We sell motion parts online to people who build routers, loaders and small robots. They ask for an axis that does not drop when the power goes, so we need a 400 W AC servo motor with a 60 mm flange and a holding brake, sold without its drive.

1. Volume is 20,000 a year. Factory cost is at most 55 euros, to sell near 150.
2. Output is 1.27 N m continuous at 3,000 rpm, 3.82 N m peak and 5,000 rpm at most, from a drive on 220 V mains.
3. It must fit existing machines: 60 mm square flange, pilot 50 h7 and 3 mm high, four holes for M5 on a 70 mm circle. The M5 screws go in from the motor's side with a long hex key. Shaft 14 h6 for 25 mm, ending 30 mm out, with a 5 mm key and an M5 end thread.
4. The body is no wider than the flange, except for cable exits up to 15 mm high on one side. It reaches at most 180 mm behind the mounting face and weighs at most 2.2 kg.
5. The shaft takes 245 N sideways, 17.5 mm in front of the mounting face, and 74 N along its axis. Bearings last 10,000 h at 3,000 rpm.
6. The brake holds 1.27 N m without power, new or worn, and releases hot at 24 V less 10%.
7. Position feedback is incremental, 2,500 pulses a turn, with index and commutation signals in pairs, on 5 V.
8. It runs at rated output in air of 40 °C without a fan, on a 250 × 250 × 6 mm aluminium plate. The winding stays below 155 °C.
9. Protection is IP64, plugs excepted.
10. Power, brake and feedback leads are at least 200 mm long, with 4-, 2- and 15-way nylon plugs of 4.14 mm pitch. Each takes an 80 N pull.
11. It survives a 1 m drop in its carton. On returned motors, brake and feedback can be changed without disturbing winding or bearings.

# The design

## What the numbers ask for

1.27 N m at 3,000 rpm (314 rad/s) is 399 W. The flange limits the stator to about 56 mm across. With a 50 mm stack and a rotor of 15.1 mm radius, rated torque needs an air-gap shear of 1.27 / (2π × 0.0151² × 0.05) = 17.7 kPa, and peak torque 53 kPa. Surface neodymium magnets can give that.

The side load acts 27 mm in front of the front bearing's middle, and the bearings are 81.5 mm apart. The front one therefore carries 245 × 108.5 / 81.5 = 326 N and the rear one 81 N.

## Four shells in 161 mm

Flange 8 mm, stator housing 87, rear housing 38 and cap 28 make 161 mm. The brake sits behind the rear bearing and the encoder behind the brake, so both come out from the rear while the shaft stays in its bearings.

| Choice | Taken | Alternative, and why it loses |
|---|---|---|
| Stator housing | Extrusion, bored | Die-cast barrel: 1.5° of draft over 87 mm is 2.3 mm a side, more than the 2 mm wall, and turning it away opens pores |
| Winding | Hinged chain of teeth, laid open | Closed ring: a 2 mm needle lane takes about 7.8 of each half slot's 25 mm² |
| Brake | Disc gripped on two faces | One face holds about 0.75 N m at a friction of 0.25 |
| Feedback | Magnetic angle sensor | Optical disc: needs clean assembly, strains the cost aim and is at risk in a dropped parcel |
| Joining | Separate screws at each seam | Long tie bolts: opening the cap would loosen the whole motor |

Each body corner is cut back 10 mm. An M5 head of 8.5 mm reaches to 20.5 mm from the centre lines and the relief starts at 20 mm, so head and key pass.

## Getting enough copper into 56 mm

Twelve teeth carry 47 turns of 0.58 mm wire each. The yoke is sheared behind every slot, up to a hinge of about 0.5 mm at eleven and right through at one. The welded stack opens into a chain, is wound, then is rolled shut and welded.

Four coils in series make a phase of 1.6 ohm. I estimate 1.35 N m at 2.8 A and 3.9 N m at 8.5 A with warm magnets. That is about 0.48 N m per ampere, or 17 V a phase per 1,000 rpm. At 5,000 rpm it makes 147 V between phases, which 220 V mains can drive.

Cold copper loss is 3 × 2.8² × 1.6 = 38 W. Heat leaves through the housing, so the stack is shrunk in: 56.1 mm in a 56 mm bore. Warming by 77 °C takes back 56 × 77 × 0.000011 = 0.047 mm of the grip.

## A rotor that turns smoothly

Eight poles against twelve slots cog every 15°. Two magnet rows, offset by 7.5°, cancel the main part. The sheets' keyway lies 3.75° off the magnet pattern, so one sheet serves both rows with one pack turned over. At 5,000 rpm a 4.6 g magnet pulls outward with 0.0046 × 0.0134 × 524² = 17 N. Glue and a glass band hold it.

## Bearings and shaft

The sealed 6202 in front is held both ways. The sealed 6001 behind floats against a wave washer of about 65 N, so heat cannot jam the pair. With preload and thrust together, the front bearing's equivalent load is about 0.56 × 326 + 1.85 × 139 = 440 N. Its 7.65 kN rating then gives about 29,000 h of fatigue life at 3,000 rpm.

Bending at that bearing is 245 × 27 = 6.6 N m, or 20 MPa in the 15 mm journal. The circlip's groove beside it, 14.3 mm across, sees 18 MPa, and about three times that at its sharp corner. C45 bears about 250 MPa in reversed bending, so it is ample, but must still be specified as hardened where the seal runs.

## Holding 1.27 N m without power

Six springs, each compressed from 18 to 13.2 mm, press with about 164 N. On two faces at 18.3 mm mean radius, friction of 0.25 holds 2 × 0.25 × 164 × 0.0183 = 1.5 N m. At 0.35 it holds 2.1 N m. Springs 10% weak on a disc worn by 0.1 mm still press with 144 N, which holds 2 × 0.25 × 144 × 0.0183 = 1.32 N m. Springs 0.4 mm shorter would then hold only 1.21 N m, and an axis could drop.

The coil must overcome the springs across the gap, so the gap is kept to 0.2 mm. Three ground spacers set it. With spacers of one length the tolerances would add up to ±0.07 mm, and a brake that starts at 0.27 mm has only 0.03 mm of wear left. They are therefore made in seven lengths, from 7.94 to 8.06 mm, and each is picked to its measured seat, armature and disc. That keeps the gap within 0.02 mm of its aim.

At 0.3 mm, which is the wear limit, springs 10% strong press with 176 N. At 130 °C the coil has 68 ohm, so 21.6 V gives 1,200 turns × 0.32 A = 384 ampere-turns. A pull of 190 N needs about 0.85 T at the inner pole and 0.55 T at the outer one, and the two gaps take (0.85 + 0.55) × 0.0003 / (4π × 10⁻⁷) = 334 of them. The other 50 are enough for the steel. The wire is 0.24 mm thick, since 0.22 mm would pull only 150 N. The price is 8.5 W of heat in the hot coil at 24 V, 2.5 W more than the thinner wire gives.

The brake is built straight into the rear housing, which saves a case of its own. Its hub slides over a key and is held by a circlip, so it comes off without a puller.

## Reading the angle beside a brake coil

The steel brake plate lies between coil and sensor and also centres the encoder. The magnet sits in a brass hub, 2.3 mm from the board; the sensor that is to hang between them isn't in the model yet. The encoder body turns in slots to set the zero.

## Keeping splash out and leads in

Each spigot has an O-ring and the shaft a lip seal. Under each outlet, a silicone seal closes round the jacket. A ring crimped onto the jacket lies between two ribs of the outlet, so a tug does not reach the solder. The earth core has slack and goes taut last. One outlet shape serves both the brake and the feedback lead.

## Pieces and how they are made

| Pieces | Material | Process and what it asks |
|---|---|---|
| Flange, rear housing, cap | A380 | Die-cast with draft; fits turned |
| Stator housing | 6063-T6 | Extruded, sawn, bored, tapped |
| Shaft | C45 | Turned, keyways milled, seats ground |
| Stator and rotor sheets | M400-50A | Progressive die; welded in stacks |
| Tooth caps | PPS-GF40 | Moulded; withstand winding heat |
| Link and encoder boards | FR4 | Etched |
| Brake body, hub | Sintered steel | Pressed; the body's pole face ground, the hub's bore reamed |
| Brake springs | Spring steel | Coiled, with closed ends |
| Armature, brake plate | DC01 | Stamped, ground, blackened |
| Friction disc | Phenolic compound | Moulded, faced to thickness |
| Spacers; balance rings, encoder hub | Free-cutting steel; brass | Turned from bar |
| Encoder body | PBT-GF30 | Moulded, pilot turned |
| Outlets; seals | PA6-GF30; silicone | Moulded |

Bearings, shaft seal, O-rings, magnets, keys, circlips, screws, plugs and the hot-surface sign are bought.

## Order of assembly and service

1. Heat the housing to 150 °C, which opens its bore by 56 × 130 × 0.000023 = 0.17 mm, and slide it over the wound stator. Solder the phases from the open rear end.
2. Fit the rotor into the flange's bearing, then guide both into the stator from the front.
3. Screw on the rear housing. Pick the brake's spacers, then add its body, armature, hub, disc and plate.
4. Fit the encoder, set its zero, close the cap and stick the hot-surface sign on its end.

Service runs steps 4 and 3 backwards and stops at the rear housing. A new brake goes in as a whole, with the spacers picked for it, since the old ones could leave its gap too wide.

## Check against the brief

The sensor chip and its line drivers must be chosen and put into the model before release, and the setting of the overload trip must be ready by the first sale.

1. Cost: not costed; quotes must show it against 55 euros before release. Castings, extrusion, the magnetic sensor, the built-in brake and shared parts serve it.
2. Torque and speed: to be tested. The estimates are 1.35 and 3.9 N m, so peak has only 2% in hand; if a test shows less, the stack must grow.
3. Mounting and shaft: met, with a 60 mm flange, pilot 50 h7 × 3 and four 5.5 mm holes on 70 mm; shaft 14 h6 for 25 mm, 30 mm out, with 5 mm key and M5 thread.
4. Size: met, with 161 mm length of 180, a body 60 mm wide like the flange, and cable exits 12.7 mm high of 15. Mass: met; the pieces add up to about 2 kg of 2.2.
5. Shaft load: met, with about 55 MPa at the circlip's groove against 250; the 74 N thrust adds under 2 MPa there. Bearing life: to be tested, because hot grease may fail before the steel does; the grease's life must be worked out.
6. Brake: to be tested. With 0.1 mm of wear and springs 10% weak it still holds about 1.32 N m at a friction of 0.25. Hot springs may relax by more, so their wire must be chosen for 130 °C. Hot, at 21.6 V and a gap of 0.3 mm, I estimate 190 N of pull against the 176 N of springs 10% strong.
7. Feedback: not met yet. The lead has a pair of cores for each signal and for the 5 V supply, but the sensor chip and its line drivers are still to be chosen, and the model doesn't have them. They must give 2,500 pulses, an index and commutation for four pole pairs on 5 V, and bear the heat under the cap.
8. Heat: to be tested. I estimate 75 W of loss, the case at 97 °C and the winding at 122 °C. A case so hot burns the hand, so the cap's end bears the hot-surface sign, and the manual must ask the buyer for a guard where people can reach the motor, open enough to let air through.
9. IP64: to be tested.
10. Leads: length met, the shortest being about 240 mm against 200. Plugs: met, with 4, 2 and 15 ways at 4.14 mm. Pull: to be tested; the crimp rings are rated at 100 N, but the plugs hang on crimped cores, and the brake's two must bear 40 N each.
11. Drop: to be tested. Access for repair: met, since the rear housing stays on while brake and encoder come out.

These weak spots stay open:

- At the loose end of its fit, the hot stator keeps only about 0.004 mm of grip. Whether that holds 3.82 N m must be worked out, or the shrink raised.
- A new brake has only 0.08 to 0.12 mm of wear in it. Beyond that it may not release hot, so the number of emergency stops it bears must be worked out for the manual. Picking its spacers adds a step to the assembly.
- The closed brake has about 1.2° of backlash, which buyers must be told.
- The winding has no temperature sensor, so the drive must limit the current. A stalled winding could burn, so the motor is sold only for drives with an overload trip. The sales page and the manual must say so and give the setting, which comes from a heating test still to be made.

design.py (build123d, millimetres) builds the pieces and their assembly, and ends with product, the parts list, where each made piece names the folder of its shop programs. Its other words: bodies: what moves as one, the first standing still; joins: how the copies of a body hold; joints: a tree, each at 0 in the pose drawn; after: joints that move first; stops: copies that meet at the end of a range; springs: their two ends; cables: drawn only; order: each copy with the way it comes from, and how far; show: about six seconds of the product at work; stands: false if it is held, hung or bolted down; mounted: what a wall, door or bench holds; in_place: wound, tied or threaded where it sits; carries: the load of its use; yearly: how many are made in a year; spec: the ratings, loads, sizes and flows of such a product; drives: what moves each axis; tools: tool points with their payload; tolerances: datums, sizes and fits that matter, by piece. Part 1 of 3:

FILE: design.py
"""400 W AC servo motor with a 60 mm flange, a holding brake and a magnetic encoder of 2,500 pulses a turn.

Round pieces are built about z, which points from the shaft end to the cap, with y up.
A size that ends in _AT is a station: the distance behind the mounting face.
"""

import math

from build123d import *


# Body outline and stations
FRAME = 60
AXIS_HEIGHT = FRAME / 2
RELIEF = 10  # each corner is cut back so that a key reaches the mounting screws
RELIEF_R = 5
EDGE_R = 2.5
HOUSING_AT = 8
REAR_AT = 95
CAP_AT = 133
END_AT = 161
SCREW_OUT, SCREW_ALONG = 26.5, 16.5  # from the axis to an assembly screw
TIE_SCREWS = [(SCREW_OUT, SCREW_ALONG), (-SCREW_ALONG, SCREW_OUT), (-SCREW_OUT, -SCREW_ALONG), (SCREW_ALONG, -SCREW_OUT)]
CAP_SCREWS = [(x, -y) for x, y in TIE_SCREWS]
SCREW_POCKET = 6.6
M3, M3_CLEAR, M3_DEEP = 3, 3.4, 10
M25, M25_CLEAR = 2.5, 2.8
M2, M2_CLEAR = 2, 2.4
WASHER_T, EAR_WASHER_T = 1, 0.5
LEAD_IN = 0.5

# Castings and spigots
STOCK = 0.5
OUTER_DRAFT = 0.75
CORE_DRAFT = 1.5
POCKET_DRAFT = 3
CAST_R = 0.8
SPIGOT_L = 4
SPIGOT_PLAY = 0.04
ORING_CORD = 1
ORING_FROM, ORING_WIDE, ORING_DEEP = 1.2, 1.4, 0.78

# Front flange: the 60 mm servo flange, with its pilot 50 h7 and four holes for M5 on a 70 circle
FLANGE_R, FLANGE_EDGE = 4, 0.3
PILOT_D, PILOT_H = 49.98, 3
PILOT_BAND, FRONT_SEAT_BAND = [-0.005, 0.02], [-0.01, 0.006]  # 50 h7 and 35 M6, under and over the sizes as drawn
MOUNT_PCD, MOUNT_HOLE = 70, 5.5
FLANGE_POCKET_DEEP = 5
SEAL_OD, SEAL_W = 25, 5
SEAL_LIP_D = 23
FRONT_BEARING = (15, 35, 11)  # 6202 C3
FRONT_BEARING_AT, FRONT_SEAT_D = 4, 34.99  # M6: seat and journal take about 0.009 of the bearing's 0.011 to 0.025 of play
BORE_CLIP_D, BORE_CLIP_T, CLIP_PLAY = 37, 1.5, 0.1  # DIN 472
FLANGE_HUB_D, FLANGE_HUB_END = 41, 18.5
FLANGE_RIBS, FLANGE_RIB_T, FLANGE_FLOOR = 6, 2.5, 2

# Stator housing
HOUSING_L = REAR_AT - HOUSING_AT
GROOVES = (10, 11.5, 13)  # each way from the middle of a side
GROOVE_W, GROOVE_DEEP = 0.8, 0.6
HOUSING_REAR_BORE = 54
LEAD_SLOT_AT, LEAD_SLOT_X, LEAD_SLOT_L, LEAD_SLOT_W = 88, 1.7, 7, 5

# Stator: a chain of 12 hinged teeth, which is laid open for winding and then rolled shut
STATOR_OD, STATOR_BORE, STATOR_SHRINK = 56, 31, 0.1  # h6 in H7: the aluminium housing still grips the stack when the motor is hot
STACK_AT, SHEET_T, SHEETS = 27, 0.5, 100
STACK_L = SHEETS * SHEET_T
STACK_END = STACK_AT + STACK_L
TEETH = 12
TOOTH_PITCH = 360 / TEETH
TOOTH_ANGLES = [k * TOOTH_PITCH for k in range(TEETH)]
SEAM_ANGLE, *HINGE_ANGLES = [a + TOOTH_PITCH / 2 for a in TOOTH_ANGLES]
TOOTH_W, TOOTH_SHOE, TOOTH_ROOT = 4.4, 16.4, 24.2
SLOT_OPENING = 2
HINGE_WEB, HINGE_HOLE = 0.5, 0.7
HINGE_R = STATOR_OD / 2 - HINGE_WEB - HINGE_HOLE / 2
SLIT_W = 0.02  # the yoke is sheared between the teeth and its faces butt; the cut is drawn as a slit
WELD_GROOVE_D, SEAM_GROOVE_D = 1.6, 2
PEG_R, PEG_HOLE, PEG_PLAY, PEG_L = 24.8, (2.4, 1.3), 0.1, 2
PAPER_T, LINER_LAP, LINER_PLAY, FLAP_OVER = 0.18, 2.5, 0.02, 2.5
INSULATOR_T = 2.5  # the liners stand out as far, which is the creepage from the wire to the core
INSULATOR_H, INSULATOR_OD, INSULATOR_W, INSULATOR_EDGE_R = 7, 53, 12, 1
LIP_T, LIP_H = 0.85, 4.5
COIL_LEAD_R, COIL_LEAD_ANGLE, WIRE_GROOVE = 24.6, 5, 0.6
# With the magnets at 100 C the winding gives 1.35 N m at 2.8 A and 3.9 N m at 8.5 A. A phase has 1.6 ohm cold.
# At 1.27 N m and 3,000 rpm about 75 W are lost: on a 250 x 250 x 6 plate in air of 40 C, the case reaches 97 C and the winding 122 C.
COIL_TURNS, COIL_WIRE = 47, 0.58  # in six layers, laid wire by wire while the chain is open
LINK_AT = STACK_END + INSULATOR_H
LINK_ID, LINK_T, LINK_COIL_HOLE, LINK_PHASE_HOLE = 37, 1.6, 0.9, 1.3
LINK_PEG_R, LINK_PEG_D, LINK_PEG_L, LINK_NOTCH = 25.6, 1.4, 3, 1.6  # the pegs find the board before the wires do
PHASE_COILS = {"U": 5, "V": 1, "W": 0}  # the coil at which each phase begins
PHASE_PAD_R, PHASE_PAD_ANGLE = 24.2, -10.5

# Rotor: 8 poles in two rows, each on a welded pack of sheets
POLES = 8
ROW_OFFSET = 7.5
CORE_D, CORE_BORE, CORE_RIB_W, CORE_RIB_H = 23.8, 16.06, 0.8, 0.6  # the bore is punched to size, and leaves 0.03 for retaining compound
PACK_WELDS, PACK_GROOVE_D = 4, 1.2
MAGNET_T, MAGNET_EDGE, MAGNET_PLAY, MAGNET_L = 3, 2, 0.1, 24.8
TAPE_T = 0.2
RING_OD, RING_T, RING_EDGE = 28, 3, 0.3
RING_HOLES, RING_HOLE_D, RING_HOLE_PCD = 8, 2.5, 22
PRESS = 0.03

# Shaft: end 14 h6 x 30 with an M5 hole and a DIN 6885 keyway
SHAFT_D, SHAFT_OUT, SHAFT_STEP = 14, 30, 5
END_THREAD, END_THREAD_DEEP, CENTRE_D = 5, 10, 6.5
KEYWAY_ANGLE = 180
OUTPUT_KEY = (5, 20, 3)  # width, length and depth in the shaft
ROTOR_KEY = (3, 45, 1.8)
BRAKE_KEY = (3, 8, 1.8)
HUB_KEYWAY, HUB_KEY_PLAY, KEY_GRIP = 1.4, 0.03, 0.02  # DIN 6885: the depth and play in a hub, and P9 in the shaft
JOURNAL_OVER, SLIP, SHAFT_EDGE = 0.005, 0.02, 0.3  # k5 under the bearings, f7 under the hubs of brake and encoder
COLLAR_D, CORE_SEAT_D, NECK_D, BRAKE_NECK_D, HUB_SEAT_D, STUB_D = 19, 16, 15, 11.6, 10, 8
SHAFT_END_AT = 140
FRONT_CLIP, HUB_CLIP = (14.3, 2.2, 3.6, 1.7, 3.3), (9.6, 1.8, 3.3, 1.5, 2.4)  # DIN 471 groove, width, lug, plier hole and gap
CLIP_T = 1
CLIP_GROOVE_AT = FRONT_BEARING_AT - CLIP_T - CLIP_PLAY

# Rear housing, inside
REAR_L = CAP_AT - REAR_AT
REAR_BEARING = (12, 28, 8)  # 6001 C3, sealed and greased for life
REAR_BEARING_AT, REAR_SEAT_D = 87, 28.01  # H7: this bearing floats
WAVES, WAVE_OD, WAVE_ID, WAVE_T, WAVE_H, WAVE_PRELOAD = 4, 27.6, 23, 0.3, 2, 0.3
WAVE_BAND = 0.05  # plus or minus, on each of the four lengths that set the wave washer's height
REAR_HUB_D, REAR_HUB_H, REAR_HOLE = 34, 8.5, 18
CREEP_RING_AT = 91  # an O-ring lets the floating bearing slide and keeps it from turning
REAR_RING_ID = 48
REAR_PAD_H, REAR_PAD_W = 4, 7
REAR_LEDGE = 7  # up to here the wall is the brake's pilot
REAR_CAVITY_D = 54.2
REAR_RIB_Y, REAR_RIB_R = 26.5, 3  # ribs under the outlet's screws keep their holes blind
REGISTER_D, REGISTER_DEEP = 55, 8

# Holding brake, built up in the rear housing
BRAKE_AT, BRAKE_OD, BRAKE_L, BRAKE_BORE, BRAKE_PLAY = 99, 51.9, 20, 13, 0.1
# At 130 C and 21.6 V the coil pulls with about 260 N over the new gap of 0.2, and with 190 N over a gap worn to 0.3.
COIL_POCKET_ID, COIL_POCKET_OD, COIL_POCKET_DEEP = 26, 40, 16
BRAKE_TURNS, BRAKE_COIL_WIRE, POTTING, POTTING_TOP = 1200, 0.24, 0.3, 1
BRAKE_R = 23  # screws, spacers, springs and the dowel lie on this radius
GUIDE_ANGLES, DOWEL_ANGLE, SPRING_ANGLES = (30, 150, 270), 330, range(0, 360, 60)
DOWEL_D, DOWEL_L, DOWEL_SEAT, DOWEL_HOLE, DOWEL_NOTCH = 3, 40, 2.98, 3.2, 4
BRAKE_LEAD_ANGLE, BRAKE_LEAD_W, PLATE_NOTCH = 90, 3.5, 7
SPRING_OD, SPRING_WIRE, SPRING_POCKET_D, SPRING_POCKET_DEEP = 4, 0.7, 4.3, 13
SPRING_COILS, SPRING_FREE = 12, 18  # six of them press with 164 N, which holds 2.1 N m at a friction of 0.35, and 1.5 N m at 0.25
BRAKE_GAP = 0.2
GAP_GROUND, GAP_CUT = 0.01, 0.02  # plus or minus, on the ground and on the cut lengths that set the gap
PLATE_T, ARMATURE_OD = 2.8, 51.4
PLATE_OD, PLATE_BORE = REGISTER_D - 0.03, 24  # ground in one holding: the plate centres the encoder
COUNTERSINK_D = 6.72  # the plate's screws lie flush, under the cap's spigot
DISC_OD, DISC_T, DISC_WEB, DISC_TRACK_ID = 40, 3.5, 2.7, 34
SPACER_D, SPACER_BORE, SPACER_SEAT_D, SPACER_SEAT_DEEP, GUIDE_PLAY = 5, 3.2, 5.05, 1.5, 0.1
SPACER_L = SPACER_SEAT_DEEP + BRAKE_GAP + PLATE_T + DISC_T  # the middle one of seven lengths, 0.02 apart, from which each seat's spacer is picked
POLE_AT = BRAKE_AT + BRAKE_L
ARMATURE_AT = POLE_AT + BRAKE_GAP
DISC_AT = ARMATURE_AT + PLATE_T
PLATE_AT = DISC_AT + DISC_T
HUB_AT, HUB_L = DISC_AT + 0.5, 9
HUB_END_PLAY, HUB_CLIP_LAND = 0.2, 0.9  # the hub is slid onto its key, and lies between a shoulder and a circlip
HUB_CLIP_AT = HUB_AT + HUB_L + HUB_END_PLAY
SPLINE_TEETH, SPLINE_ROOT, SPLINE_TIP, SPLINE_W, SPLINE_PLAY = 12, 16.4, 19, 2.4, 0.05  # with the play of guides and key, the shut brake has 1.2 degrees of backlash
TOOTH_LEAD_IN, SPLINE_LEAD_IN, PUNCH_LAND = 0.8, 0.4, 0.25  # a sintered chamfer ends in a flat, which spares the punch

# Encoder: it stands on the brake's plate, which keeps the coil's field away
ENCODER_AT = PLATE_AT + PLATE_T
ENCODER_OD, ENCODER_WALL, ENCODER_H, ENCODER_BORE, ENCODER_DRAFT = 35, 2, 17.5, 21, 0.8
ENCODER_PILOT_L, ENCODER_PLAY = 2.5, 0.05  # the ground plate, the turned pilot and the pegs leave the sensor 0.07 off the axis at most
EAR_ANGLES, EAR_R, EAR_W, EAR_OUT, EAR_SWING = (0, 180), 21.5, 11, 24.6, 5
BOARD_AT = ENCODER_AT + ENCODER_H
BOARD_D, BOARD_T, BOARD_NOTCH = 40, 1, 6
BOARD_SCREWS, BOARD_SCREW_HOLE, BOARD_PILOT = [(-14.5, 0), (14.5, 0)], 2.4, 1.8
BOARD_PEG_ANGLES, BOARD_PEG_R, BOARD_PEG_HOLE = (145, 325), 16.5, 1.5
SENSOR_HUB_AT, SENSOR_HUB_D, SENSOR_HUB_L = 134, 14, 9.5  # the magnet ends 1.2 short of the sensor, which hangs under the board
SENSOR_MAGNET_D, SENSOR_MAGNET_T, SENSOR_POCKET_D, SENSOR_HUB_VENT = 10, 2.5, 10.05, 3
SET_SCREW_Z, SET_SCREW_ANGLES = 3, (0, 90)
SOCKET_Y, SOCKET_W, SOCKET_L, SOCKET_H = 12, 17, 5.4, 4.2  # Molex Pico-Clasp, 15 ways
BOARD_PLUG_OUT, LOOP_Y = 2, -12  # the cores loop down to here, so that the cap lifts clear of the plug

# Encoder cap
CAP_L = END_AT - CAP_AT
CAP_EDGE_R = 1.5
CAP_NOTCH_DEEP, CAP_POCKET_DEEP = 4, 7
CAP_BORE, CAP_FLOOR = 50.8, 2.5
SIGN_SIDE, SIGN_T = 25, 0.2  # the hot-surface sign lies on the cap's end, where it adds no width

# Cable outlets
POWER_OUTLET_AT, POWER_OUTLET_W, POWER_OUTLET_L, POWER_OUTLET_H = 69.5, 26, 25, 6
POWER_AXIS, POWER_SCREW_X, POWER_SCREW_Y, POWER_SCREW_SEAT, POWER_SCREW_BORE = 5.6, 10, 14.5, 3.3, 4.2
POWER_THREAD_DEEP, OUTLET_THREAD_DEEP = 3.3, 3.8  # blind, so that no hole passes the gaskets by
EARTH_X, EARTH_Y, EARTH_ROOM_R, EARTH_ROOM_W = 5, 10.5, 3, 13.6  # the earth screw stands under the power outlet, beside the phases
LUG_T, LUG_BARREL, LUG_BARREL_L, LUG_L = 0.75, 3.3, 4, 7
BRAKE_OUTLET_AT, ENCODER_OUTLET_AT = 114, 144
OUTLET_W, OUTLET_L, OUTLET_H, OUTLET_EAR, OUTLET_FRONT = 28, 10, 13, 7, 4
OUTLET_AXIS, OUTLET_SCREW_X, OUTLET_SCREW_Y = 7, 11, 7
HOOD_L, HOOD_R = 14, 4.5  # the hood runs on behind the ears
OUTLET_HOLE_Y, OUTLET_HOLE_D = 10, 6
TUNNEL_W, OUTLET_WALL, MOULD_DRAFT = 9, 1.5, 1
SHUT_OFF = 3  # the sides of an outlet's openings lean so far, since the mould's halves shut on each other there
GASKET_W, GASKET_LAND, GASKET_T, GASKET_SQUEEZE, GRIP_SQUEEZE = 12, 1.4, 1.5, 0.3, 0.35
POWER_GASKET_W = EARTH_ROOM_W + 2 * GASKET_LAND
GRIP_L, JACKET_GRIP = 3, 0.3  # a seal's hole is so much smaller than its lead
CRIMP_D, CRIMP_L, CRIMP_BITE = 8, 3, 0.5  # a ring is crimped into each jacket and lies between two ribs of the outlet, which take pull and push
RIB_T, RIB_PLAY = 1.4, 0.2
CRIMP_Y = GRIP_L + RIB_T
JACKET_END = CRIMP_Y + CRIMP_L
COLLAR_WALL, POWER_COLLAR_L, BRAKE_COLLAR_L, ENCODER_COLLAR_L = 0.8, 3, 2, 4.2

# Leads and plugs (AMP Mini-Universal Mate-N-Lok, pitch 4.14)
POWER_D, BRAKE_D, ENCODER_D = 6.4, 5, 6
PLUG_PITCH, PLUG_RIM, PLUG_BODY, PLUG_NOSE = 4.14, 0.7, 14, 9.7
SLEEVE_WALL = 0.4
DUST_CAP_L, DUST_CAP_WALL = 8, 1.2
TIE_WIRE = 1.3
POWER_WAYS, BRAKE_WAYS, ENCODER_WAYS = (2, 2), (1, 2), (5, 3)
PHASE_WIRE, BRAKE_WIRE, SIGNAL_WIRE, PHASE_LAY_R = 1.7, 1, 0.6, 1.3

# The leads lie in a loop over the flange: points from each outlet to its shrink sleeve
POWER_LEAD = [(3.5, 54.5, 64), (12.5, 42, 64), (21, 32, 65.5), (27, 17, 68), (22, -2.5, 69.5), (1.5, -13, 71), (-13.5, -8, 71.5), (-21.5, 2, 72),
              (-20, 33, 74.5), (-11.5, 50, 78), (-8.5, 69.5, 85), (-10.5, 82.5, 89.5)]
BRAKE_LEAD = [(-4.2, 100.5, 68.2), (-10.5, 90.5, 70), (-16, 72.5, 70.5), (-5.5, 54, 69), (6.5, 47, 70), (23, 38.5, 68.5), (32.5, 23.5, 64), (21.5, -2, 63),
              (-3.5, -1.5, 63.5), (-12, 9.5, 63), (-14.5, 29, 65), (-13, 48, 70.5), (-14, 64.5, 77.5)]
ENCODER_RISE = [((3.5, 129, 73.1), (4, -7, 7.5)), ((7, 113.5, 79.5), (0.5, -10, 0))]  # points and directions over the brake's outlet
ENCODER_LEAD = [(10, 95, 79.5), (10.5, 76.5, 78.5), (10, 56.5, 77), (16.5, 39.5, 75.5), (25.5, 28, 74.5), (33.5, 11.5, 72), (31.5, -5.5, 66), (9, -19.5, 60.5),
                (-7.5, -14.5, 60.5), (-16.5, -2.5, 63.5), (-15, 24.5, 70.5), (-4.5, 51, 75), (-5, 83, 77.5)]
POWER_END, BRAKE_END, ENCODER_END = (14, 10, 23), (19, 15, 13), (14, 6, 15)  # degrees to the left, degrees upward, length of the sleeve
TIE_AT, TIE_HEADING = (-8.5, 52.5, 74), (10, 22)
TIED = [((-3, -4.5), POWER_D), ((4.5, -1.5), ENCODER_D), ((2.5, 5.5), BRAKE_D), ((-4.5, 2), BRAKE_D)]  # where the leads pass through the tie


def slope(degrees):
    return math.tan(math.radians(degrees))


def polar(r, degrees):
    return (r * math.cos(math.radians(degrees)), r * math.sin(math.radians(degrees)))


def top_at(station):
    """From the axis to the drafted top of the rear housing and the cap."""
    return FRAME / 2 - (station - REAR_AT + STOCK) * slope(OUTER_DRAFT)


def half_section(points):
    """A closed outline of (radius, z) points, to revolve about z."""
    with BuildSketch(Plane.XZ) as section:
        with BuildLine():
            Polyline(*points, close=True)
        make_face()
    return section.sketch


def sleeve_section(bore, outside, length, edge=0.0):
    """The half section of a ring whose four edges are broken."""
    a, b = bore / 2, outside / 2
    if not edge:
        return half_section([(a, 0), (b, 0), (b, length), (a, length)])
    return half_section([(a + edge, 0), (b - edge, 0), (b, edge), (b, length - edge), (b - edge, length), (a + edge, length), (a, length - edge), (a, edge)])


def body_outline(z, inset=0.0):
    """The square with relieved corners that housing, rear housing and cap share."""
    with BuildSketch(Plane.XY.offset(z)) as outline:
        Rectangle(FRAME - 2 * inset, FRAME - 2 * inset)
        with GridLocations(FRAME, FRAME, 2, 2):
            RectangleRounded(2 * (RELIEF + inset), 2 * (RELIEF + inset), RELIEF_R + inset, mode=Mode.SUBTRACT)
        fillet([v for v in outline.vertices() if max(abs(v.X), abs(v.Y)) > FRAME / 2 - inset - 0.01], EDGE_R - inset)
    return outline.sketch_local.moved(Pos(0, 0, z))


def corner_pockets(z, screws):
    """Room for four screw heads, open to the side and to the corner relief."""
    with BuildSketch(Plane.XY.offset(z)) as pockets:
        with Locations(*[(x + math.copysign(SCREW_POCKET, x), y + math.copysign(SCREW_POCKET, y)) for x, y in screws]):
            RectangleRounded(3 * SCREW_POCKET, 3 * SCREW_POCKET, SCREW_POCKET / 2)
    return pockets.sketch


def spigot_profile(bore, face, way):
    """A spigot with its O-ring groove, from its tip to the face that it stands on."""
    r = (bore - SPIGOT_PLAY) / 2
    floor, far = r - ORING_DEEP, ORING_FROM + ORING_WIDE
    steps = [(r - LEAD_IN, SPIGOT_L), (r, SPIGOT_L - LEAD_IN), (r, far), (floor, far), (floor, ORING_FROM), (r, ORING_FROM), (r, 0)]
    return [(a, face + way * b) for a, b in steps]


def spigot_stock(bore, face, way):
    """What the lathe takes off round a spigot and off its face."""
    tip = face + way * SPIGOT_L
    return half_section([(bore / 2 - 5, tip + way), (bore / 2 - 5, tip), *spigot_profile(bore, face, way), (FRAME, face), (FRAME, tip + way)])


def circles(part, *places):
    """A part's circular edges at these (radius, z) places."""
    return [e for e in part.edges().filter_by(GeomType.CIRCLE) if any(math.dist((e.radius, e.arc_center.Z), place) < 0.1 for place in places)]


def front_flange_casting():
    parting, seat, seal = HOUSING_AT + STOCK, FRONT_SEAT_D / 2 - STOCK, SEAL_LIP_D / 2 - STOCK
    hub, hub_top, ring, ring_top = FLANGE_HUB_D / 2, FLANGE_HUB_END + STOCK, STATOR_OD / 2 + STOCK, HOUSING_AT + SPIGOT_L + STOCK
    root, ring_in, pilot = hub + (hub_top - parting) * slope(CORE_DRAFT), ring - 3.5, PILOT_D / 2 + STOCK
    with BuildPart() as casting:
        with BuildSketch(Plane.XY.offset(parting)):
            RectangleRounded(FRAME, FRAME, FLANGE_R)
        extrude(amount=-(parting + STOCK), taper=1)
        revolve(half_section([(0, -PILOT_H), (pilot, -PILOT_H), (pilot + 0.2, 0), (0, 0)]), Axis.Z)
        revolve(half_section([(0, parting), (root, parting), (hub, hub_top), (0, hub_top)]), Axis.Z)
        revolve(half_section([(ring_in, parting), (ring + 0.2, parting), (ring, ring_top), (ring_in + 0.2, ring_top)]), Axis.Z)
        floor = FRONT_BEARING_AT + STOCK
        revolve(half_section([(0, -PILOT_H), (seal + 0.4, -PILOT_H), (seal, floor), (seat - 0.4, floor), (seat, hub_top), (0, hub_top)]), Axis.Z, mode=Mode.SUBTRACT)
        fillet(circles(casting, (pilot + 0.2, -STOCK), (ring + 0.2, parting), (seat - 0.4, floor)), CAST_R)
        with BuildSketch(Plane.XY.offset(parting)) as pockets:  # between the ribs
            Circle(ring_in - 0.1)
            Circle(root + 0.1, mode=Mode.SUBTRACT)
            with PolarLocations(root, FLANGE_RIBS):
                Rectangle(FRAME / 4, FLANGE_RIB_T, mode=Mode.SUBTRACT)
            fillet(pockets.vertices(), 1.5)
        extrude(amount=FLANGE_FLOOR - parting, taper=POCKET_DRAFT, mode=Mode.SUBTRACT)
        fillet(casting.edges().filter_by_position(Axis.Z, FLANGE_FLOOR - 0.01, FLANGE_FLOOR + 0.01), CAST_R)
        with BuildSketch(Plane.XY.offset(-STOCK)):
            for k, (x, y) in enumerate(TIE_SCREWS):
                with Locations(Location((x, y), 90 * k)):
                    with Locations((SCREW_POCKET / 2, 0)):
                        SlotOverall(2 * SCREW_POCKET + 0.3, SCREW_POCKET + 0.3)
        extrude(amount=FLANGE_POCKET_DEEP + STOCK, taper=POCKET_DRAFT, mode=Mode.SUBTRACT)
        with BuildSketch(Plane.XY.offset(-STOCK)):
            with PolarLocations(MOUNT_PCD / 2, 4, 45):
                Circle(MOUNT_HOLE / 2 - 0.3)
        extrude(amount=parting + STOCK, taper=POCKET_DRAFT, mode=Mode.SUBTRACT)
    return casting.part


def flange_rims(flange, z):
    """The outline of the flange's turned face at z, and the mouths of the mounting holes in it."""
    face = flange.faces().filter_by_position(Axis.Z, z - 0.01, z + 0.01).filter_by(Plane.XY).sort_by(SortBy.AREA)[-1]
    return [face.outer_wire(), *(wire for wire in face.inner_wires() if abs(wire.edge().radius - MOUNT_HOLE / 2) < 0.01)]


def front_flange_drilled():
    pilot, seal, lip, seat = PILOT_D / 2, SEAL_OD / 2, SEAL_LIP_D / 2, FRONT_SEAT_D / 2
    clip = FRONT_BEARING_AT + FRONT_BEARING[2]
    clip_end, end = clip + BORE_CLIP_T + CLIP_PLAY, FLANGE_HUB_END
    with BuildPart() as flange:
        add(front_flange_casting())
        revolve(half_section([(pilot - LEAD_IN, -PILOT_H), (pilot, LEAD_IN - PILOT_H), (pilot, 0), (FRAME, 0), (FRAME, -PILOT_H)]), Axis.Z, mode=Mode.SUBTRACT)
        revolve(spigot_stock(STATOR_OD, HOUSING_AT, 1), Axis.Z, mode=Mode.SUBTRACT)
        revolve(half_section([
            (0, -PILOT_H), (seal + 0.3, -PILOT_H), (seal, 0.3 - PILOT_H), (seal, SEAL_W - PILOT_H), (lip, SEAL_W - PILOT_H), (lip, FRONT_BEARING_AT),
            (seat, FRONT_BEARING_AT), (seat, clip), (BORE_CLIP_D / 2, clip), (BORE_CLIP_D / 2, clip_end), (seat, clip_end),
            (seat, end - LEAD_IN), (seat + LEAD_IN, end), (FRAME, end), (FRAME, end + 1), (0, end + 1)]), Axis.Z, mode=Mode.SUBTRACT)
        with PolarLocations(MOUNT_PCD / 2, 4, 45):
            Hole(MOUNT_HOLE / 2)
        with Locations(*TIE_SCREWS):
            Hole(M3_CLEAR / 2)
    return flange.part


def make_front_flange():
    with BuildPart() as flange:
        add(front_flange_drilled())
        chamfer([edge for z in (0, HOUSING_AT) for rim in flange_rims(flange, z) for edge in rim.edges()], FLANGE_EDGE)
    return flange.part


def housing_section():
    """The outside of the extruded profile."""
    outline = body_outline(0)
    with BuildSketch() as section:
        add(outline)
        with PolarLocations(FRAME / 2, 4):
            with Locations(*[(0, side * g) for g in GROOVES for side in (-1, 1)]):
                SlotOverall(2 * GROOVE_DEEP, GROOVE_W, mode=Mode.SUBTRACT)
    return section.sketch


def housing_bore():
    """The stator's seat with its shoulder, from the front face to the rear face."""
    front, rear, shoulder = STATOR_OD / 2, HOUSING_REAR_BORE / 2, STACK_END - HOUSING_AT
    return [(front + LEAD_IN, 0), (front, LEAD_IN), (front, shoulder), (rear, shoulder), (rear, HOUSING_L - LEAD_IN), (rear + LEAD_IN, HOUSING_L)]


def make_stator_housing():
    top, outlet = Plane.XZ.offset(-FRAME / 2), POWER_OUTLET_AT - HOUSING_AT
    with BuildPart() as housing:
        extrude(housing_section(), amount=HOUSING_L)
        revolve(half_section([(0, 0), *housing_bore(), (0, HOUSING_L)]), Axis.Z, mode=Mode.SUBTRACT)
        for z, way in ((0, 1), (HOUSING_L, -1)):
            with BuildSketch(Plane.XY.offset(z)):
                with Locations(*TIE_SCREWS):
                    Circle(M3 / 2)
            extrude(amount=way * M3_DEEP, mode=Mode.SUBTRACT)
        with BuildSketch(top):  # under the power outlet: the phases' slot and the earth screw's thread
            with Locations((LEAD_SLOT_X, LEAD_SLOT_AT - HOUSING_AT)):
                SlotOverall(LEAD_SLOT_L, LEAD_SLOT_W)
            with Locations((-EARTH_X, outlet + EARTH_Y)):
                Circle(M3 / 2)
        extrude(amount=RELIEF, mode=Mode.SUBTRACT)
        with BuildSketch(top):
            with Locations(*[(side * POWER_SCREW_X, outlet + POWER_SCREW_Y) for side in (-1, 1)]):
                Circle(M2 / 2)
        extrude(amount=POWER_THREAD_DEEP, mode=Mode.SUBTRACT)
    return housing.part


def outlet_seat(outlet_at, origin_at):
    return Plane((0, top_at(outlet_at), outlet_at - origin_at), (-1, 0, 0), (0, 1, slope(OUTER_DRAFT)))


def outlet_hole():
    with BuildSketch() as hole:
        with Locations((0, OUTLET_HOLE_Y)):
            Circle(OUTLET_HOLE_D / 2)
    return hole.sketch


def outlet_holes(outlet_at, origin_at):
    """The lead's hole and two blind tapped holes, square to the drafted top."""
    hole, above = outlet_hole(), outlet_seat(outlet_at, origin_at).offset(1)
    with BuildPart() as holes:
        with BuildSketch(above):
            add(hole)
        extrude(amount=-RELIEF)
        with BuildSketch(above):
            with Locations((-OUTLET_SCREW_X, OUTLET_SCREW_Y), (OUTLET_SCREW_X, OUTLET_SCREW_Y)):
                Circle(M25 / 2)
        extrude(amount=-1 - OUTLET_THREAD_DEEP)
    return holes.part


def rear_housing_casting():
    top, hub, ring, ring_in = REAR_L + STOCK, REAR_HUB_D / 2, HOUSING_REAR_BORE / 2 + STOCK, REAR_RING_ID / 2
    hub_tip, ring_tip, seat, seat_floor = -REAR_HUB_H - STOCK, -SPIGOT_L - STOCK, REAR_SEAT_D / 2 - STOCK, WAVE_H - STOCK
    mouth, hole, brake_floor = REAR_CAVITY_D / 2, REAR_HOLE / 2, BRAKE_AT - REAR_AT + STOCK
    pilot, wall = BRAKE_OD / 2 - STOCK, mouth - (top - REAR_LEDGE) * slope(CORE_DRAFT)
    with BuildPart() as casting:
        extrude(body_outline(-STOCK), amount=top + STOCK, taper=OUTER_DRAFT)
        revolve(half_section([(0, -STOCK), (hub + 0.3, -STOCK), (hub, hub_tip), (0, hub_tip)]), Axis.Z)
        revolve(half_section([(ring_in, -STOCK), (ring + 0.2, -STOCK), (ring, ring_tip), (ring_in + 0.2, ring_tip)]), Axis.Z)
        fillet(circles(casting, (hub + 0.3, -STOCK), (ring_in, -STOCK), (ring + 0.2, -STOCK)), CAST_R)
        with BuildSketch(Plane.XY.offset(-STOCK)):  # pads for the brake's screws and dowel
            with Locations(*[Location(polar((hub + ring_in) / 2, a), a) for a in (*GUIDE_ANGLES, DOWEL_ANGLE)]):
                Rectangle(ring_in - hub + 2, REAR_PAD_W)
        extrude(amount=STOCK - REAR_PAD_H, taper=2 * POCKET_DRAFT)
        revolve(half_section([
            (0, hub_tip), (seat, hub_tip), (seat - 0.4, seat_floor), (hole + 0.3, seat_floor), (hole, brake_floor), (pilot - 0.2, brake_floor),
            (pilot, REAR_LEDGE), (wall, REAR_LEDGE + 2), (mouth, top), (0, top)]), Axis.Z, mode=Mode.SUBTRACT)
        fillet(circles(casting, (seat - 0.4, seat_floor)), CAST_R)
        with BuildSketch(Plane.XY.offset(brake_floor)):
            with Locations((-OUTLET_SCREW_X, REAR_RIB_Y), (OUTLET_SCREW_X, REAR_RIB_Y)):
                Circle(REAR_RIB_R)
        extrude(amount=REAR_L - REGISTER_DEEP - brake_floor + STOCK, taper=OUTER_DRAFT)
    return casting.part


def make_rear_housing():
    seat, pilot, register, brake_floor = REAR_SEAT_D / 2, (BRAKE_OD + BRAKE_PLAY) / 2, REGISTER_D / 2, BRAKE_AT - REAR_AT
    with BuildPart() as housing:
        add(rear_housing_casting())
        revolve(spigot_stock(HOUSING_REAR_BORE, 0, -1), Axis.Z, mode=Mode.SUBTRACT)
        revolve(half_section([
            (0, -REAR_HUB_H - 1), (FRAME, -REAR_HUB_H - 1), (FRAME, -REAR_HUB_H), (seat + LEAD_IN, -REAR_HUB_H),
            (seat, LEAD_IN - REAR_HUB_H), (seat, WAVE_H), (0, WAVE_H)]), Axis.Z, mode=Mode.SUBTRACT)
        with Locations((0, 0, CREEP_RING_AT - REAR_AT)):
            Cylinder(seat + ORING_DEEP, ORING_WIDE, mode=Mode.SUBTRACT)
        revolve(half_section([
            (0, brake_floor), (pilot, brake_floor), (pilot, REAR_L - REGISTER_DEEP), (register, REAR_L - REGISTER_DEEP), (register, REAR_L - LEAD_IN),
            (register + LEAD_IN, REAR_L), (FRAME, REAR_L), (FRAME, REAR_L + 1), (0, REAR_L + 1)]), Axis.Z, mode=Mode.SUBTRACT)
        with Locations(*TIE_SCREWS):
            Hole(M3_CLEAR / 2)
        with Locations(*[(x, y, REAR_L) for x, y in CAP_SCREWS]):
            Hole(M3 / 2, M3_DEEP + 1)
        with Locations(*on_brake(GUIDE_ANGLES)):
            Hole(M3 / 2)
        with Locations(*on_brake([DOWEL_ANGLE])):
            Hole(DOWEL_SEAT / 2)
        add(outlet_holes(BRAKE_OUTLET_AT, REAR_AT), mode=Mode.SUBTRACT)
    return housing.part


def encoder_cap_casting():
    ring, tip, floor = REGISTER_D / 2 + STOCK, -SPIGOT_L - STOCK, CAP_L - CAP_FLOOR
    inner = CAP_BORE / 2 - (floor - tip) * slope(CORE_DRAFT)
    with BuildPart() as casting:
        extrude(body_outline(-STOCK, FRAME / 2 - top_at(CAP_AT - STOCK)), amount=CAP_L + STOCK, taper=OUTER_DRAFT)
        fillet(casting.faces().sort_by(Axis.Z)[-1].edges(), CAP_EDGE_R)
        revolve(half_section([(0, -STOCK), (ring - 0.15, -STOCK), (ring - 0.3, tip), (0, tip)]), Axis.Z)
        revolve(half_section([(0, tip), (CAP_BORE / 2, tip), (inner, floor), (0, floor)]), Axis.Z, mode=Mode.SUBTRACT)
        fillet(casting.edges().filter_by(GeomType.CIRCLE).filter_by_position(Axis.Z, floor - 0.01, floor + 0.01), CAP_EDGE_R)
        extrude(corner_pockets(-STOCK, TIE_SCREWS), amount=CAP_NOTCH_DEEP + STOCK, taper=POCKET_DRAFT, mode=Mode.SUBTRACT)
        extrude(corner_pockets(CAP_L, CAP_SCREWS), amount=-CAP_POCKET_DEEP, taper=POCKET_DRAFT, mode=Mode.SUBTRACT)
    return casting.part


def make_encoder_cap():
    with BuildPart() as cap:
        add(encoder_cap_casting())
        revolve(spigot_stock(REGISTER_D, 0, -1), Axis.Z, mode=Mode.SUBTRACT)
        with Locations(*CAP_SCREWS):
            Hole(M3_CLEAR / 2)
        add(outlet_holes(ENCODER_OUTLET_AT, CAP_AT), mode=Mode.SUBTRACT)
    return cap.part


def shaft_steps():
    """Diameter, first station and last station of each step of the shaft, and whether it ends at a square shoulder or in a cone."""
    bearing_end, hub_seat_end = FRONT_BEARING_AT + FRONT_BEARING[2], HUB_CLIP_AT + CLIP_T + HUB_CLIP_LAND
    ends = [(SHAFT_D, -SHAFT_STEP, False), (FRONT_BEARING[0] + JOURNAL_OVER, bearing_end, True), (COLLAR_D, STACK_AT - RING_T, True),
            (CORE_SEAT_D + PRESS, STACK_END + RING_T + 1, False), (NECK_D, REAR_BEARING_AT, True), (REAR_BEARING[0] + JOURNAL_OVER, REAR_AT + 1, False),
            (BRAKE_NECK_D, HUB_AT, True), (HUB_SEAT_D - SLIP, hub_seat_end, True), (STUB_D - SLIP, SHAFT_END_AT, True)]
    return [(d, start, end, square) for (d, end, square), start in zip(ends, [-SHAFT_OUT] + [end for _, end, _ in ends])]


def keyways():
    """Each key, the diameter that it lies in, and the station of its middle."""
    return [(OUTPUT_KEY, SHAFT_D, -(SHAFT_OUT + SHAFT_STEP) / 2), (ROTOR_KEY, CORE_SEAT_D, STACK_AT + STACK_L / 2), (BRAKE_KEY, HUB_SEAT_D, HUB_AT + HUB_L / 2)]


def clip_grooves():
    """The diameter and the first station of the circlips' grooves at the front bearing and behind the brake's hub."""
    return [(FRONT_CLIP[0], CLIP_GROOVE_AT), (HUB_CLIP[0], HUB_CLIP_AT - CLIP_PLAY)]


def shaft_profile(steps, lead_in=LEAD_IN):
    """The steps as (radius, station) points, with their edges broken."""
    first, last = steps[0][0] / 2, steps[-1][0] / 2
    points = [(first - lead_in, -SHAFT_OUT), (first, lead_in - SHAFT_OUT)]
    for (a, _, z, square), (b, *_) in zip(steps, steps[1:]):
        low, high, way = min(a, b) / 2, max(a, b) / 2, 1 if b > a else -1
        rise = [(high - SHAFT_EDGE, z), (high, z + way * SHAFT_EDGE)] if square else [(high, z + way * (high - low))]
        points += [(low, z), *rise][::way]
    return points + [(last, SHAFT_END_AT - lead_in), (last - lead_in, SHAFT_END_AT)]


def make_shaft():
    with BuildPart() as shaft:
        revolve(half_section([(0, -SHAFT_OUT), *shaft_profile(shaft_steps()), (0, SHAFT_END_AT)]), Axis.Z)
        for d, z in clip_grooves():
            with BuildSketch(Plane.XY.offset(z)):
                Circle(COLLAR_D)
                Circle(d / 2, mode=Mode.SUBTRACT)
            extrude(amount=CLIP_T + CLIP_PLAY, mode=Mode.SUBTRACT)
        for (width, length, deep), d, z in keyways():
            with BuildSketch(Plane((deep - d / 2, 0, z), (0, 0, 1), (-1, 0, 0))):
                SlotOverall(length, width - KEY_GRIP)
            extrude(amount=2 * deep, mode=Mode.SUBTRACT)
        with Locations(Plane.XY.offset(-SHAFT_OUT) * Rot(180, 0, 0)):
            CounterSinkHole(END_THREAD / 2, CENTRE_D / 2, END_THREAD_DEEP, 60)
    return shaft.part


def beside_slot(x, off):
    """The y at x, in a tooth's own axes, of a line that runs beside the middle of the slot."""
    return x * slope(TOOTH_PITCH / 2) - off / math.cos(math.radians(TOOTH_PITCH / 2))


def across_slot(points):
    """Points beside one tooth, followed by their mirror images beside the next."""
    c, s = polar(1, TOOTH_PITCH)
    return points + [(x * c + y * s, x * s - y * c) for x, y in reversed(points)]


def slot_outline():
    mouth = STATOR_BORE / 2 - 1
    side = [(mouth, beside_slot(mouth, SLOT_OPENING / 2)), (TOOTH_SHOE, beside_slot(TOOTH_SHOE, SLOT_OPENING / 2)), (TOOTH_SHOE, TOOTH_W / 2), (TOOTH_ROOT, TOOTH_W / 2)]
    points = across_slot(side)
    return points[:4] + [(TOOTH_ROOT, beside_slot(TOOTH_ROOT, 0))] + points[4:]


def make_stator_lamination():
    """The yoke is cut through behind every slot: up to a thin hinge at eleven of them, and right out at the seam."""
    cut_from = (STATOR_BORE / 2 + TOOTH_ROOT) / 2
    with BuildPart() as lamination:
        with BuildSketch():
            Circle((STATOR_OD + STATOR_SHRINK) / 2)
            Circle(STATOR_BORE / 2, mode=Mode.SUBTRACT)
            with PolarLocations(0, TEETH):
                Polygon(*slot_outline(), align=None, mode=Mode.SUBTRACT)
            with PolarLocations(cut_from, TEETH, SEAM_ANGLE):
                Rectangle(HINGE_R - cut_from, SLIT_W, align=(Align.MIN, Align.CENTER), mode=Mode.SUBTRACT)
            with Locations(*[polar(HINGE_R, a) for a in HINGE_ANGLES]):
                Circle(HINGE_HOLE / 2, mode=Mode.SUBTRACT)
            with PolarLocations(PEG_R, TEETH):
                SlotOverall(*PEG_HOLE, mode=Mode.SUBTRACT)
            with PolarLocations(STATOR_OD / 2, TEETH):  # the stack is welded behind each tooth
                Circle(WELD_GROOVE_D / 2, mode=Mode.SUBTRACT)
            with Locations(polar(STATOR_OD / 2, SEAM_ANGLE)):  # and here after winding
                Circle(SEAM_GROOVE_D / 2, mode=Mode.SUBTRACT)
        extrude(amount=SHEET_T)
    return lamination.part


def make_end_insulator():
    """The cap on one end of one tooth: a saddle for the wire between a lip and a wall."""
    lip_w = 2 * beside_slot(TOOTH_SHOE, SLOT_OPENING / 2)
    with BuildPart() as insulator:
        with BuildSketch():
            with Locations((TOOTH_ROOT, 0)):
                Rectangle(INSULATOR_W, INSULATOR_W, align=(Align.MIN, Align.CENTER))
            Circle(INSULATOR_OD / 2, mode=Mode.INTERSECT)
        extrude(amount=INSULATOR_H, taper=MOULD_DRAFT / 2)
        with BuildSketch():
            with Locations((TOOTH_SHOE, 0)):
                Rectangle(LIP_T, lip_w, align=(Align.MAX, Align.CENTER))
        extrude(amount=LIP_H, taper=MOULD_DRAFT / 2)
        with BuildSketch(Plane.YZ.offset(TOOTH_SHOE - LIP_T / 2)) as saddle:
            Rectangle(TOOTH_W, INSULATOR_T, align=(Align.CENTER, Align.MIN))
            fillet(saddle.vertices().group_by(Axis.Y)[-1], INSULATOR_EDGE_R)
        extrude(amount=TOOTH_ROOT - TOOTH_SHOE + LIP_T)
        with BuildSketch(Plane.XY.offset(INSULATOR_T)):  # these grooves grip the coil's two ends and stand them under the link board's holes
            with Locations(*coil_ends()):
                with Locations((WIRE_GROOVE / 2, 0)):
                    SlotOverall(3 * WIRE_GROOVE, WIRE_GROOVE, align=(Align.MAX, Align.CENTER))
        extrude(amount=INSULATOR_H, taper=-MOULD_DRAFT / 2, mode=Mode.SUBTRACT)
        with Locations((LINK_PEG_R, 0, INSULATOR_H)):
            Cylinder(LINK_PEG_D / 2, LINK_PEG_L, align=(Align.CENTER, Align.CENTER, Align.MIN))
        with BuildSketch():
            with Locations((PEG_R, 0)):
                SlotOverall(*(size - PEG_PLAY for size in PEG_HOLE))
        extrude(amount=-PEG_L)
        chamfer(insulator.faces().sort_by(Axis.Z)[0].edges() + insulator.faces().sort_by(Axis.Z)[-1].edges(), RING_EDGE)
    return insulator.part


def make_slot_liner():
    """The paper round one side of a coil. After winding, a short flap is folded over the turns and a long one over both, which shuts the slot and parts the phases."""
    shoe, flank, root = TOOTH_SHOE + PAPER_T, TOOTH_W / 2 + PAPER_T, TOOTH_ROOT - PAPER_T
    lap, long_flap, short_flap = root - LINER_LAP, LINER_PLAY, 2 * LINER_PLAY + PAPER_T
    on = lambda x, off: (x, beside_slot(x, off))
    outside = [on(root, long_flap), on(TOOTH_SHOE, long_flap), (TOOTH_SHOE, TOOTH_W / 2), (TOOTH_ROOT, TOOTH_W / 2), on(TOOTH_ROOT, short_flap), on(lap, short_flap)]
    inside = [on(lap, short_flap + PAPER_T), on(root, short_flap + PAPER_T), (root, flank), (shoe, flank), on(shoe, long_flap + PAPER_T), on(root, long_flap + PAPER_T)]
    with BuildPart() as liner:
        with BuildSketch():
            Polygon(*outside, *inside, align=None)
        extrude(amount=STACK_L / 2 + INSULATOR_T, both=True)
        with BuildSketch():  # the long flap runs on between the end turns
            Polygon(on(root, long_flap + PAPER_T), on(root, long_flap), on(shoe, long_flap), on(shoe, long_flap + PAPER_T), align=None)
        extrude(amount=STACK_L / 2 + INSULATOR_T + FLAP_OVER, both=True)
    return liner.part


def coil_ends():
    return [polar(COIL_LEAD_R, side * COIL_LEAD_ANGLE) for side in (-1, 1)]


def make_coil():
    """The turns round one tooth as one solid, with both ends brought up to the link board"""
    window_w, window_l = TOOTH_W + 2 * PAPER_T, STACK_L + 2 * INSULATOR_T
    shoe, root = TOOTH_SHOE + PAPER_T, TOOTH_ROOT - PAPER_T
    with BuildPart() as coil:
        for x, off in ((shoe, LINER_PLAY + PAPER_T), (root - LINER_LAP - COIL_WIRE, LINER_PLAY + PAPER_T), (root - LINER_LAP, 2 * (LINER_PLAY + PAPER_T)), (root, 2 * (LINER_PLAY + PAPER_T))):
            build = beside_slot(x, off) - window_w / 2
            with BuildSketch(Plane.YZ.offset(x)):
                RectangleRounded(window_w + 2 * build, window_l + 2 * build, build + 0.5)
        loft(ruled=True)
        Box(STATOR_OD, window_w, window_l, mode=Mode.SUBTRACT)
        with BuildSketch(Plane.XY.offset(window_l / 2)):
            with Locations(*coil_ends()):
                Rectangle(2 * COIL_WIRE, COIL_WIRE / 2, align=(Align.MAX, Align.CENTER))
        extrude(amount=COIL_WIRE)
        with BuildSketch(Plane.XY.offset(window_l / 2)):
            with Locations(*coil_ends()):
                Circle(COIL_WIRE / 2)
        extrude(amount=INSULATOR_H - INSULATOR_T + LINK_T + 0.5)
    return coil.part


def coil_pads():
    """The angles of each coil's start and end on the link board."""
    return [(k * TOOTH_PITCH - COIL_LEAD_ANGLE, k * TOOTH_PITCH + COIL_LEAD_ANGLE) for k in range(TEETH)]


def phase_pad(phase):
    return polar(PHASE_PAD_R, PHASE_COILS[phase] * TOOTH_PITCH + PHASE_PAD_ANGLE)


def link_outline():
    """A ring with a notch for the peg of each tooth's cap."""
    with BuildSketch() as outline:
        Circle(INSULATOR_OD / 2)
        Circle(LINK_ID / 2, mode=Mode.SUBTRACT)
        with PolarLocations(LINK_PEG_R + LINK_NOTCH, TEETH):
            SlotOverall(3 * LINK_NOTCH, LINK_NOTCH, mode=Mode.SUBTRACT)
    return outline.sketch


def make_link_board():
    outline = link_outline()
    with BuildPart() as board:
        with BuildSketch():
            add(outline)
            with Locations(*[polar(COIL_LEAD_R, a) for pair in coil_pads() for a in pair]):
                Circle(LINK_COIL_HOLE / 2, mode=Mode.SUBTRACT)
            with Locations(*map(phase_pad, PHASE_COILS)):
                Circle(LINK_PHASE_HOLE / 2, mode=Mode.SUBTRACT)
        extrude(amount=LINK_T)
    return board.part


def rotor_outline():
    """The core's rim with the ribs that place the magnets, half the row offset away from the keyway."""
    with BuildSketch() as outline:
        Circle(CORE_D / 2)
        with PolarLocations(CORE_D / 2, POLES, ROW_OFFSET / 2 + 180 / POLES):
            Rectangle(2 * CORE_RIB_H, CORE_RIB_W)
        with PolarLocations(CORE_D / 2, PACK_WELDS, ROW_OFFSET / 2 + 360 / POLES):  # the pack is laser-welded in these grooves
            Circle(PACK_GROOVE_D / 2, mode=Mode.SUBTRACT)
    return outline.sketch


def rotor_bore():
    with BuildSketch() as bore:
        Circle(CORE_BORE / 2)
        Rectangle(CORE_SEAT_D / 2 + HUB_KEYWAY, ROTOR_KEY[0] + 0.1, align=(Align.MIN, Align.CENTER))
    return bore.sketch


def make_rotor_lamination():
    with BuildPart() as lamination:
        extrude(rotor_outline(), amount=SHEET_T)
        extrude(rotor_bore(), amount=SHEET_T, mode=Mode.SUBTRACT)
    return lamination.part


def magnet_section():
    """Crowned: the outer arc is tighter than the core that it lies on."""
    foot = CORE_D / 2
    half = 180 / POLES - math.degrees((CORE_RIB_W / 2 + MAGNET_PLAY) / foot)
    with BuildSketch() as section:
        with BuildLine():
            under = ThreePointArc(polar(foot, -half), (foot, 0), polar(foot, half))
            crown = ThreePointArc(polar(foot + MAGNET_EDGE, -half), (foot + MAGNET_T, 0), polar(foot + MAGNET_EDGE, half))
            Line(under @ 0, crown @ 0)
            Line(under @ 1, crown @ 1)
        make_face()
    return section.sketch


def make_magnet():
    with BuildPart() as magnet:
        extrude(magnet_section(), amount=MAGNET_L)
    return magnet.part


def make_ring(bore, outside, length, edge=0.0):
    with BuildPart() as ring:
        revolve(sleeve_section(bore, outside, length, edge), Axis.Z)
    return ring.part


def make_magnet_tape():
    """The band over one row of magnets; its resin fills the hollows between their crowns."""
    section = magnet_section()
    with BuildPart() as tape:
        with BuildSketch():
            Circle(CORE_D / 2 + MAGNET_T + TAPE_T)
            Circle(CORE_D / 2 + MAGNET_EDGE + TAPE_T, mode=Mode.SUBTRACT)
            with PolarLocations(0, POLES):
                add(section, mode=Mode.SUBTRACT)
        extrude(amount=MAGNET_L)
    return tape.part


def make_balance_ring():
    with BuildPart() as ring:
        revolve(sleeve_section(CORE_SEAT_D, RING_OD, RING_T, RING_EDGE), Axis.Z)
        with PolarLocations(RING_HOLE_PCD / 2, RING_HOLES):  # these take the balancing putty
            Hole(RING_HOLE_D / 2)
    return ring.part


def on_brake(angles):
    return [Location(polar(BRAKE_R, a), a) for a in angles]


def brake_pocket():
    """The coil's pocket, with the slot for its leads."""
    with BuildSketch() as pocket:
        Circle(COIL_POCKET_OD / 2)
        Circle(COIL_POCKET_ID / 2, mode=Mode.SUBTRACT)
        with Locations(*on_brake([BRAKE_LEAD_ANGLE])):
            Rectangle(BRAKE_OD / 4, BRAKE_LEAD_W)
    return pocket.sketch


def make_brake_body():
    bore, rim = BRAKE_BORE / 2, BRAKE_OD / 2
    with BuildPart() as body:
        revolve(half_section([(bore, 0), (rim - PUNCH_LAND - LEAD_IN, 0), (rim - PUNCH_LAND, LEAD_IN), (rim, LEAD_IN), (rim, BRAKE_L), (bore, BRAKE_L)]), Axis.Z)
        extrude(brake_pocket().moved(Pos(0, 0, BRAKE_L)), amount=-COIL_POCKET_DEEP, mode=Mode.SUBTRACT)
        with Locations((0, 0, BRAKE_L)):
            with Locations(*on_brake(GUIDE_ANGLES)):
                CounterBoreHole(M3_CLEAR / 2, SPACER_SEAT_D / 2, SPACER_SEAT_DEEP)
            with Locations(*on_brake([DOWEL_ANGLE])):
                Hole(DOWEL_HOLE / 2)
            with Locations(*on_brake(SPRING_ANGLES)):
                Hole(SPRING_POCKET_D / 2, SPRING_POCKET_DEEP)
    return body.part


def make_brake_coil():
    """Wound on a mandrel from self-bonding wire, taped, and potted in the body."""
    return make_ring(COIL_POCKET_ID + 2 * POTTING, COIL_POCKET_OD - 2 * POTTING, COIL_POCKET_DEEP - POTTING_TOP)

def notched_disc(outside, notches):
    """A brake plate's outline; notches: (angles, width, radius of the floor) of the slots that open to its rim."""
    with BuildSketch() as disc:
        Circle(outside / 2)
        for angles, width, floor in notches:
            with Locations(*[Location(polar(floor, a), a) for a in angles]):
                SlotOverall(3 * width, width, align=(Align.MIN, Align.CENTER), mode=Mode.SUBTRACT)
        fillet([v for v in disc.vertices() if math.hypot(v.X, v.Y) > outside / 2 - 0.01], PLATE_T / 2)
    return disc.sketch


def armature_outline():
    guide, floor = SPACER_D + GUIDE_PLAY, BRAKE_R - DOWEL_NOTCH / 2
    return notched_disc(ARMATURE_OD, [(GUIDE_ANGLES, guide, BRAKE_R - guide / 2), ((DOWEL_ANGLE, BRAKE_LEAD_ANGLE), DOWEL_NOTCH, floor)])


def brake_plate_outline(outside=PLATE_OD):
    """The notch clears the brake's cores and their seal."""
    return notched_disc(outside, [([BRAKE_LEAD_ANGLE], PLATE_NOTCH, BRAKE_R - 1)])


def make_armature():
    with BuildPart() as armature:
        extrude(armature_outline(), amount=PLATE_T)
        Hole(BRAKE_BORE / 2)
    return armature.part


def make_brake_plate():
    with BuildPart() as plate:
        extrude(brake_plate_outline(), amount=PLATE_T)
        Hole(PLATE_BORE / 2)
        with Locations(*[(*polar(BRAKE_R, a), PLATE_T) for a in GUIDE_ANGLES]):
            CounterSinkHole(M3_CLEAR / 2, COUNTERSINK_D / 2, counter_sink_angle=90)
        with Locations(*on_brake([DOWEL_ANGLE])):
            Hole(DOWEL_HOLE / 2)
        with Locations(*[polar(EAR_R, a) for a in EAR_ANGLES]):
            Hole(M25 / 2)
    return plate.part


def spline(play):
    """The teeth between the brake's hub and its disc."""
    with BuildSketch() as teeth:
        Circle(SPLINE_ROOT / 2 + play)
        with PolarLocations(SPLINE_ROOT / 2, SPLINE_TEETH):
            RectangleRounded(SPLINE_TIP - SPLINE_ROOT + 2 * play, SPLINE_W + 2 * play, 0.5)
    return teeth.sketch


def make_friction_disc():
    r, track, step = DISC_OD / 2, DISC_TRACK_ID / 2, (DISC_T - DISC_WEB) / 2
    mouth = [spline(SPLINE_PLAY + SPLINE_LEAD_IN).moved(Pos(0, 0, step)), spline(SPLINE_PLAY).moved(Pos(0, 0, step + SPLINE_LEAD_IN))]
    with BuildPart() as disc:
        revolve(half_section([
            (0, step), (track - step, step), (track, 0), (r - step, 0), (r, step),
            (r, DISC_T - step), (r - step, DISC_T), (track, DISC_T), (track - step, DISC_T - step), (0, DISC_T - step)]), Axis.Z)
        extrude(spline(SPLINE_PLAY), amount=DISC_T, mode=Mode.SUBTRACT)
        loft(mouth, ruled=True, mode=Mode.SUBTRACT)  # a lead-in all round the teeth, on the side that meets the hub
    return disc.part


def hub_bore(d):
    with BuildSketch() as bore:
        Circle(d / 2)
        Rectangle(HUB_SEAT_D / 2 + HUB_KEYWAY, BRAKE_KEY[0] + HUB_KEY_PLAY, align=(Align.MIN, Align.CENTER))
    return bore.sketch


def hub_tooth_chamfer():
    """What the teeth lack at the end over which the disc comes."""
    land, low = SPLINE_TIP / 2 - PUNCH_LAND, HUB_L - TOOTH_LEAD_IN
    return half_section([(land - TOOTH_LEAD_IN, HUB_L), (land, low), (SPLINE_TIP, low), (SPLINE_TIP, HUB_L)])


def make_brake_hub():
    bore = HUB_SEAT_D / 2
    with BuildPart() as hub:
        extrude(spline(0), amount=HUB_L)
        extrude(hub_bore(HUB_SEAT_D), amount=HUB_L, mode=Mode.SUBTRACT)
        revolve(hub_tooth_chamfer(), Axis.Z, mode=Mode.SUBTRACT)
        revolve(half_section([(0, 0), (bore + SHAFT_EDGE, 0), (bore, SHAFT_EDGE), (0, SHAFT_EDGE)]), Axis.Z, mode=Mode.SUBTRACT)
    return hub.part


def make_brake_spacer():
    return make_ring(SPACER_BORE, SPACER_D, SPACER_L)


def make_brake_spring():
    return make_ring(SPRING_OD - 2 * SPRING_WIRE, SPRING_OD, SPRING_POCKET_DEEP + BRAKE_GAP)


def make_encoder_body():
    outside, bore, pilot, lean = ENCODER_OD / 2, ENCODER_BORE / 2, (PLATE_BORE - ENCODER_PLAY) / 2, ENCODER_H * slope(ENCODER_DRAFT)
    inside = outside - ENCODER_WALL
    with BuildPart() as body:
        revolve(half_section([
            (bore, -ENCODER_PILOT_L), (pilot - 0.3, -ENCODER_PILOT_L), (pilot, 0.3 - ENCODER_PILOT_L), (pilot, 0), (outside, 0), (outside - lean, ENCODER_H),
            (inside + lean, ENCODER_H), (inside, ENCODER_WALL), (bore + 0.1, ENCODER_WALL), (bore, 0)]), Axis.Z)
        with BuildSketch() as ears:  # the body turns in their slots to set the zero
            Rectangle(2 * FRAME, EAR_W, rotation=EAR_ANGLES[0])
            Circle(EAR_OUT, mode=Mode.INTERSECT)
            fillet(ears.vertices(), 2)
            Circle(inside, mode=Mode.SUBTRACT)
            for a in EAR_ANGLES:
                with Locations(Location(polar(EAR_R, a), a + 90)):
                    SlotCenterToCenter(2 * EAR_R * slope(EAR_SWING), M25_CLEAR, mode=Mode.SUBTRACT)
        extrude(amount=ENCODER_WALL)
        with BuildSketch(Plane.XY.offset(ENCODER_WALL)):
            with Locations(*BOARD_SCREWS):
                Circle(2.4)
        extrude(amount=ENCODER_H - ENCODER_WALL, taper=ENCODER_DRAFT)
        for z, d, deep in ((ENCODER_H, BOARD_PILOT, -7), (0, 2.4, 9)):
            with BuildSketch(Plane.XY.offset(z)):
                with Locations(*BOARD_SCREWS):
                    Circle(d / 2)
            extrude(amount=deep, taper=ENCODER_DRAFT, mode=Mode.SUBTRACT)
        with BuildSketch(Plane.XY.offset(ENCODER_H)):
            with Locations(*[polar(BOARD_PEG_R, a) for a in BOARD_PEG_ANGLES]):
                Circle((BOARD_PEG_HOLE - ENCODER_PLAY) / 2)
        extrude(amount=BOARD_T + LEAD_IN)
        chamfer([edge for face in body.faces().group_by(Axis.Z)[-1] for edge in face.edges()], RING_EDGE)
    return body.part
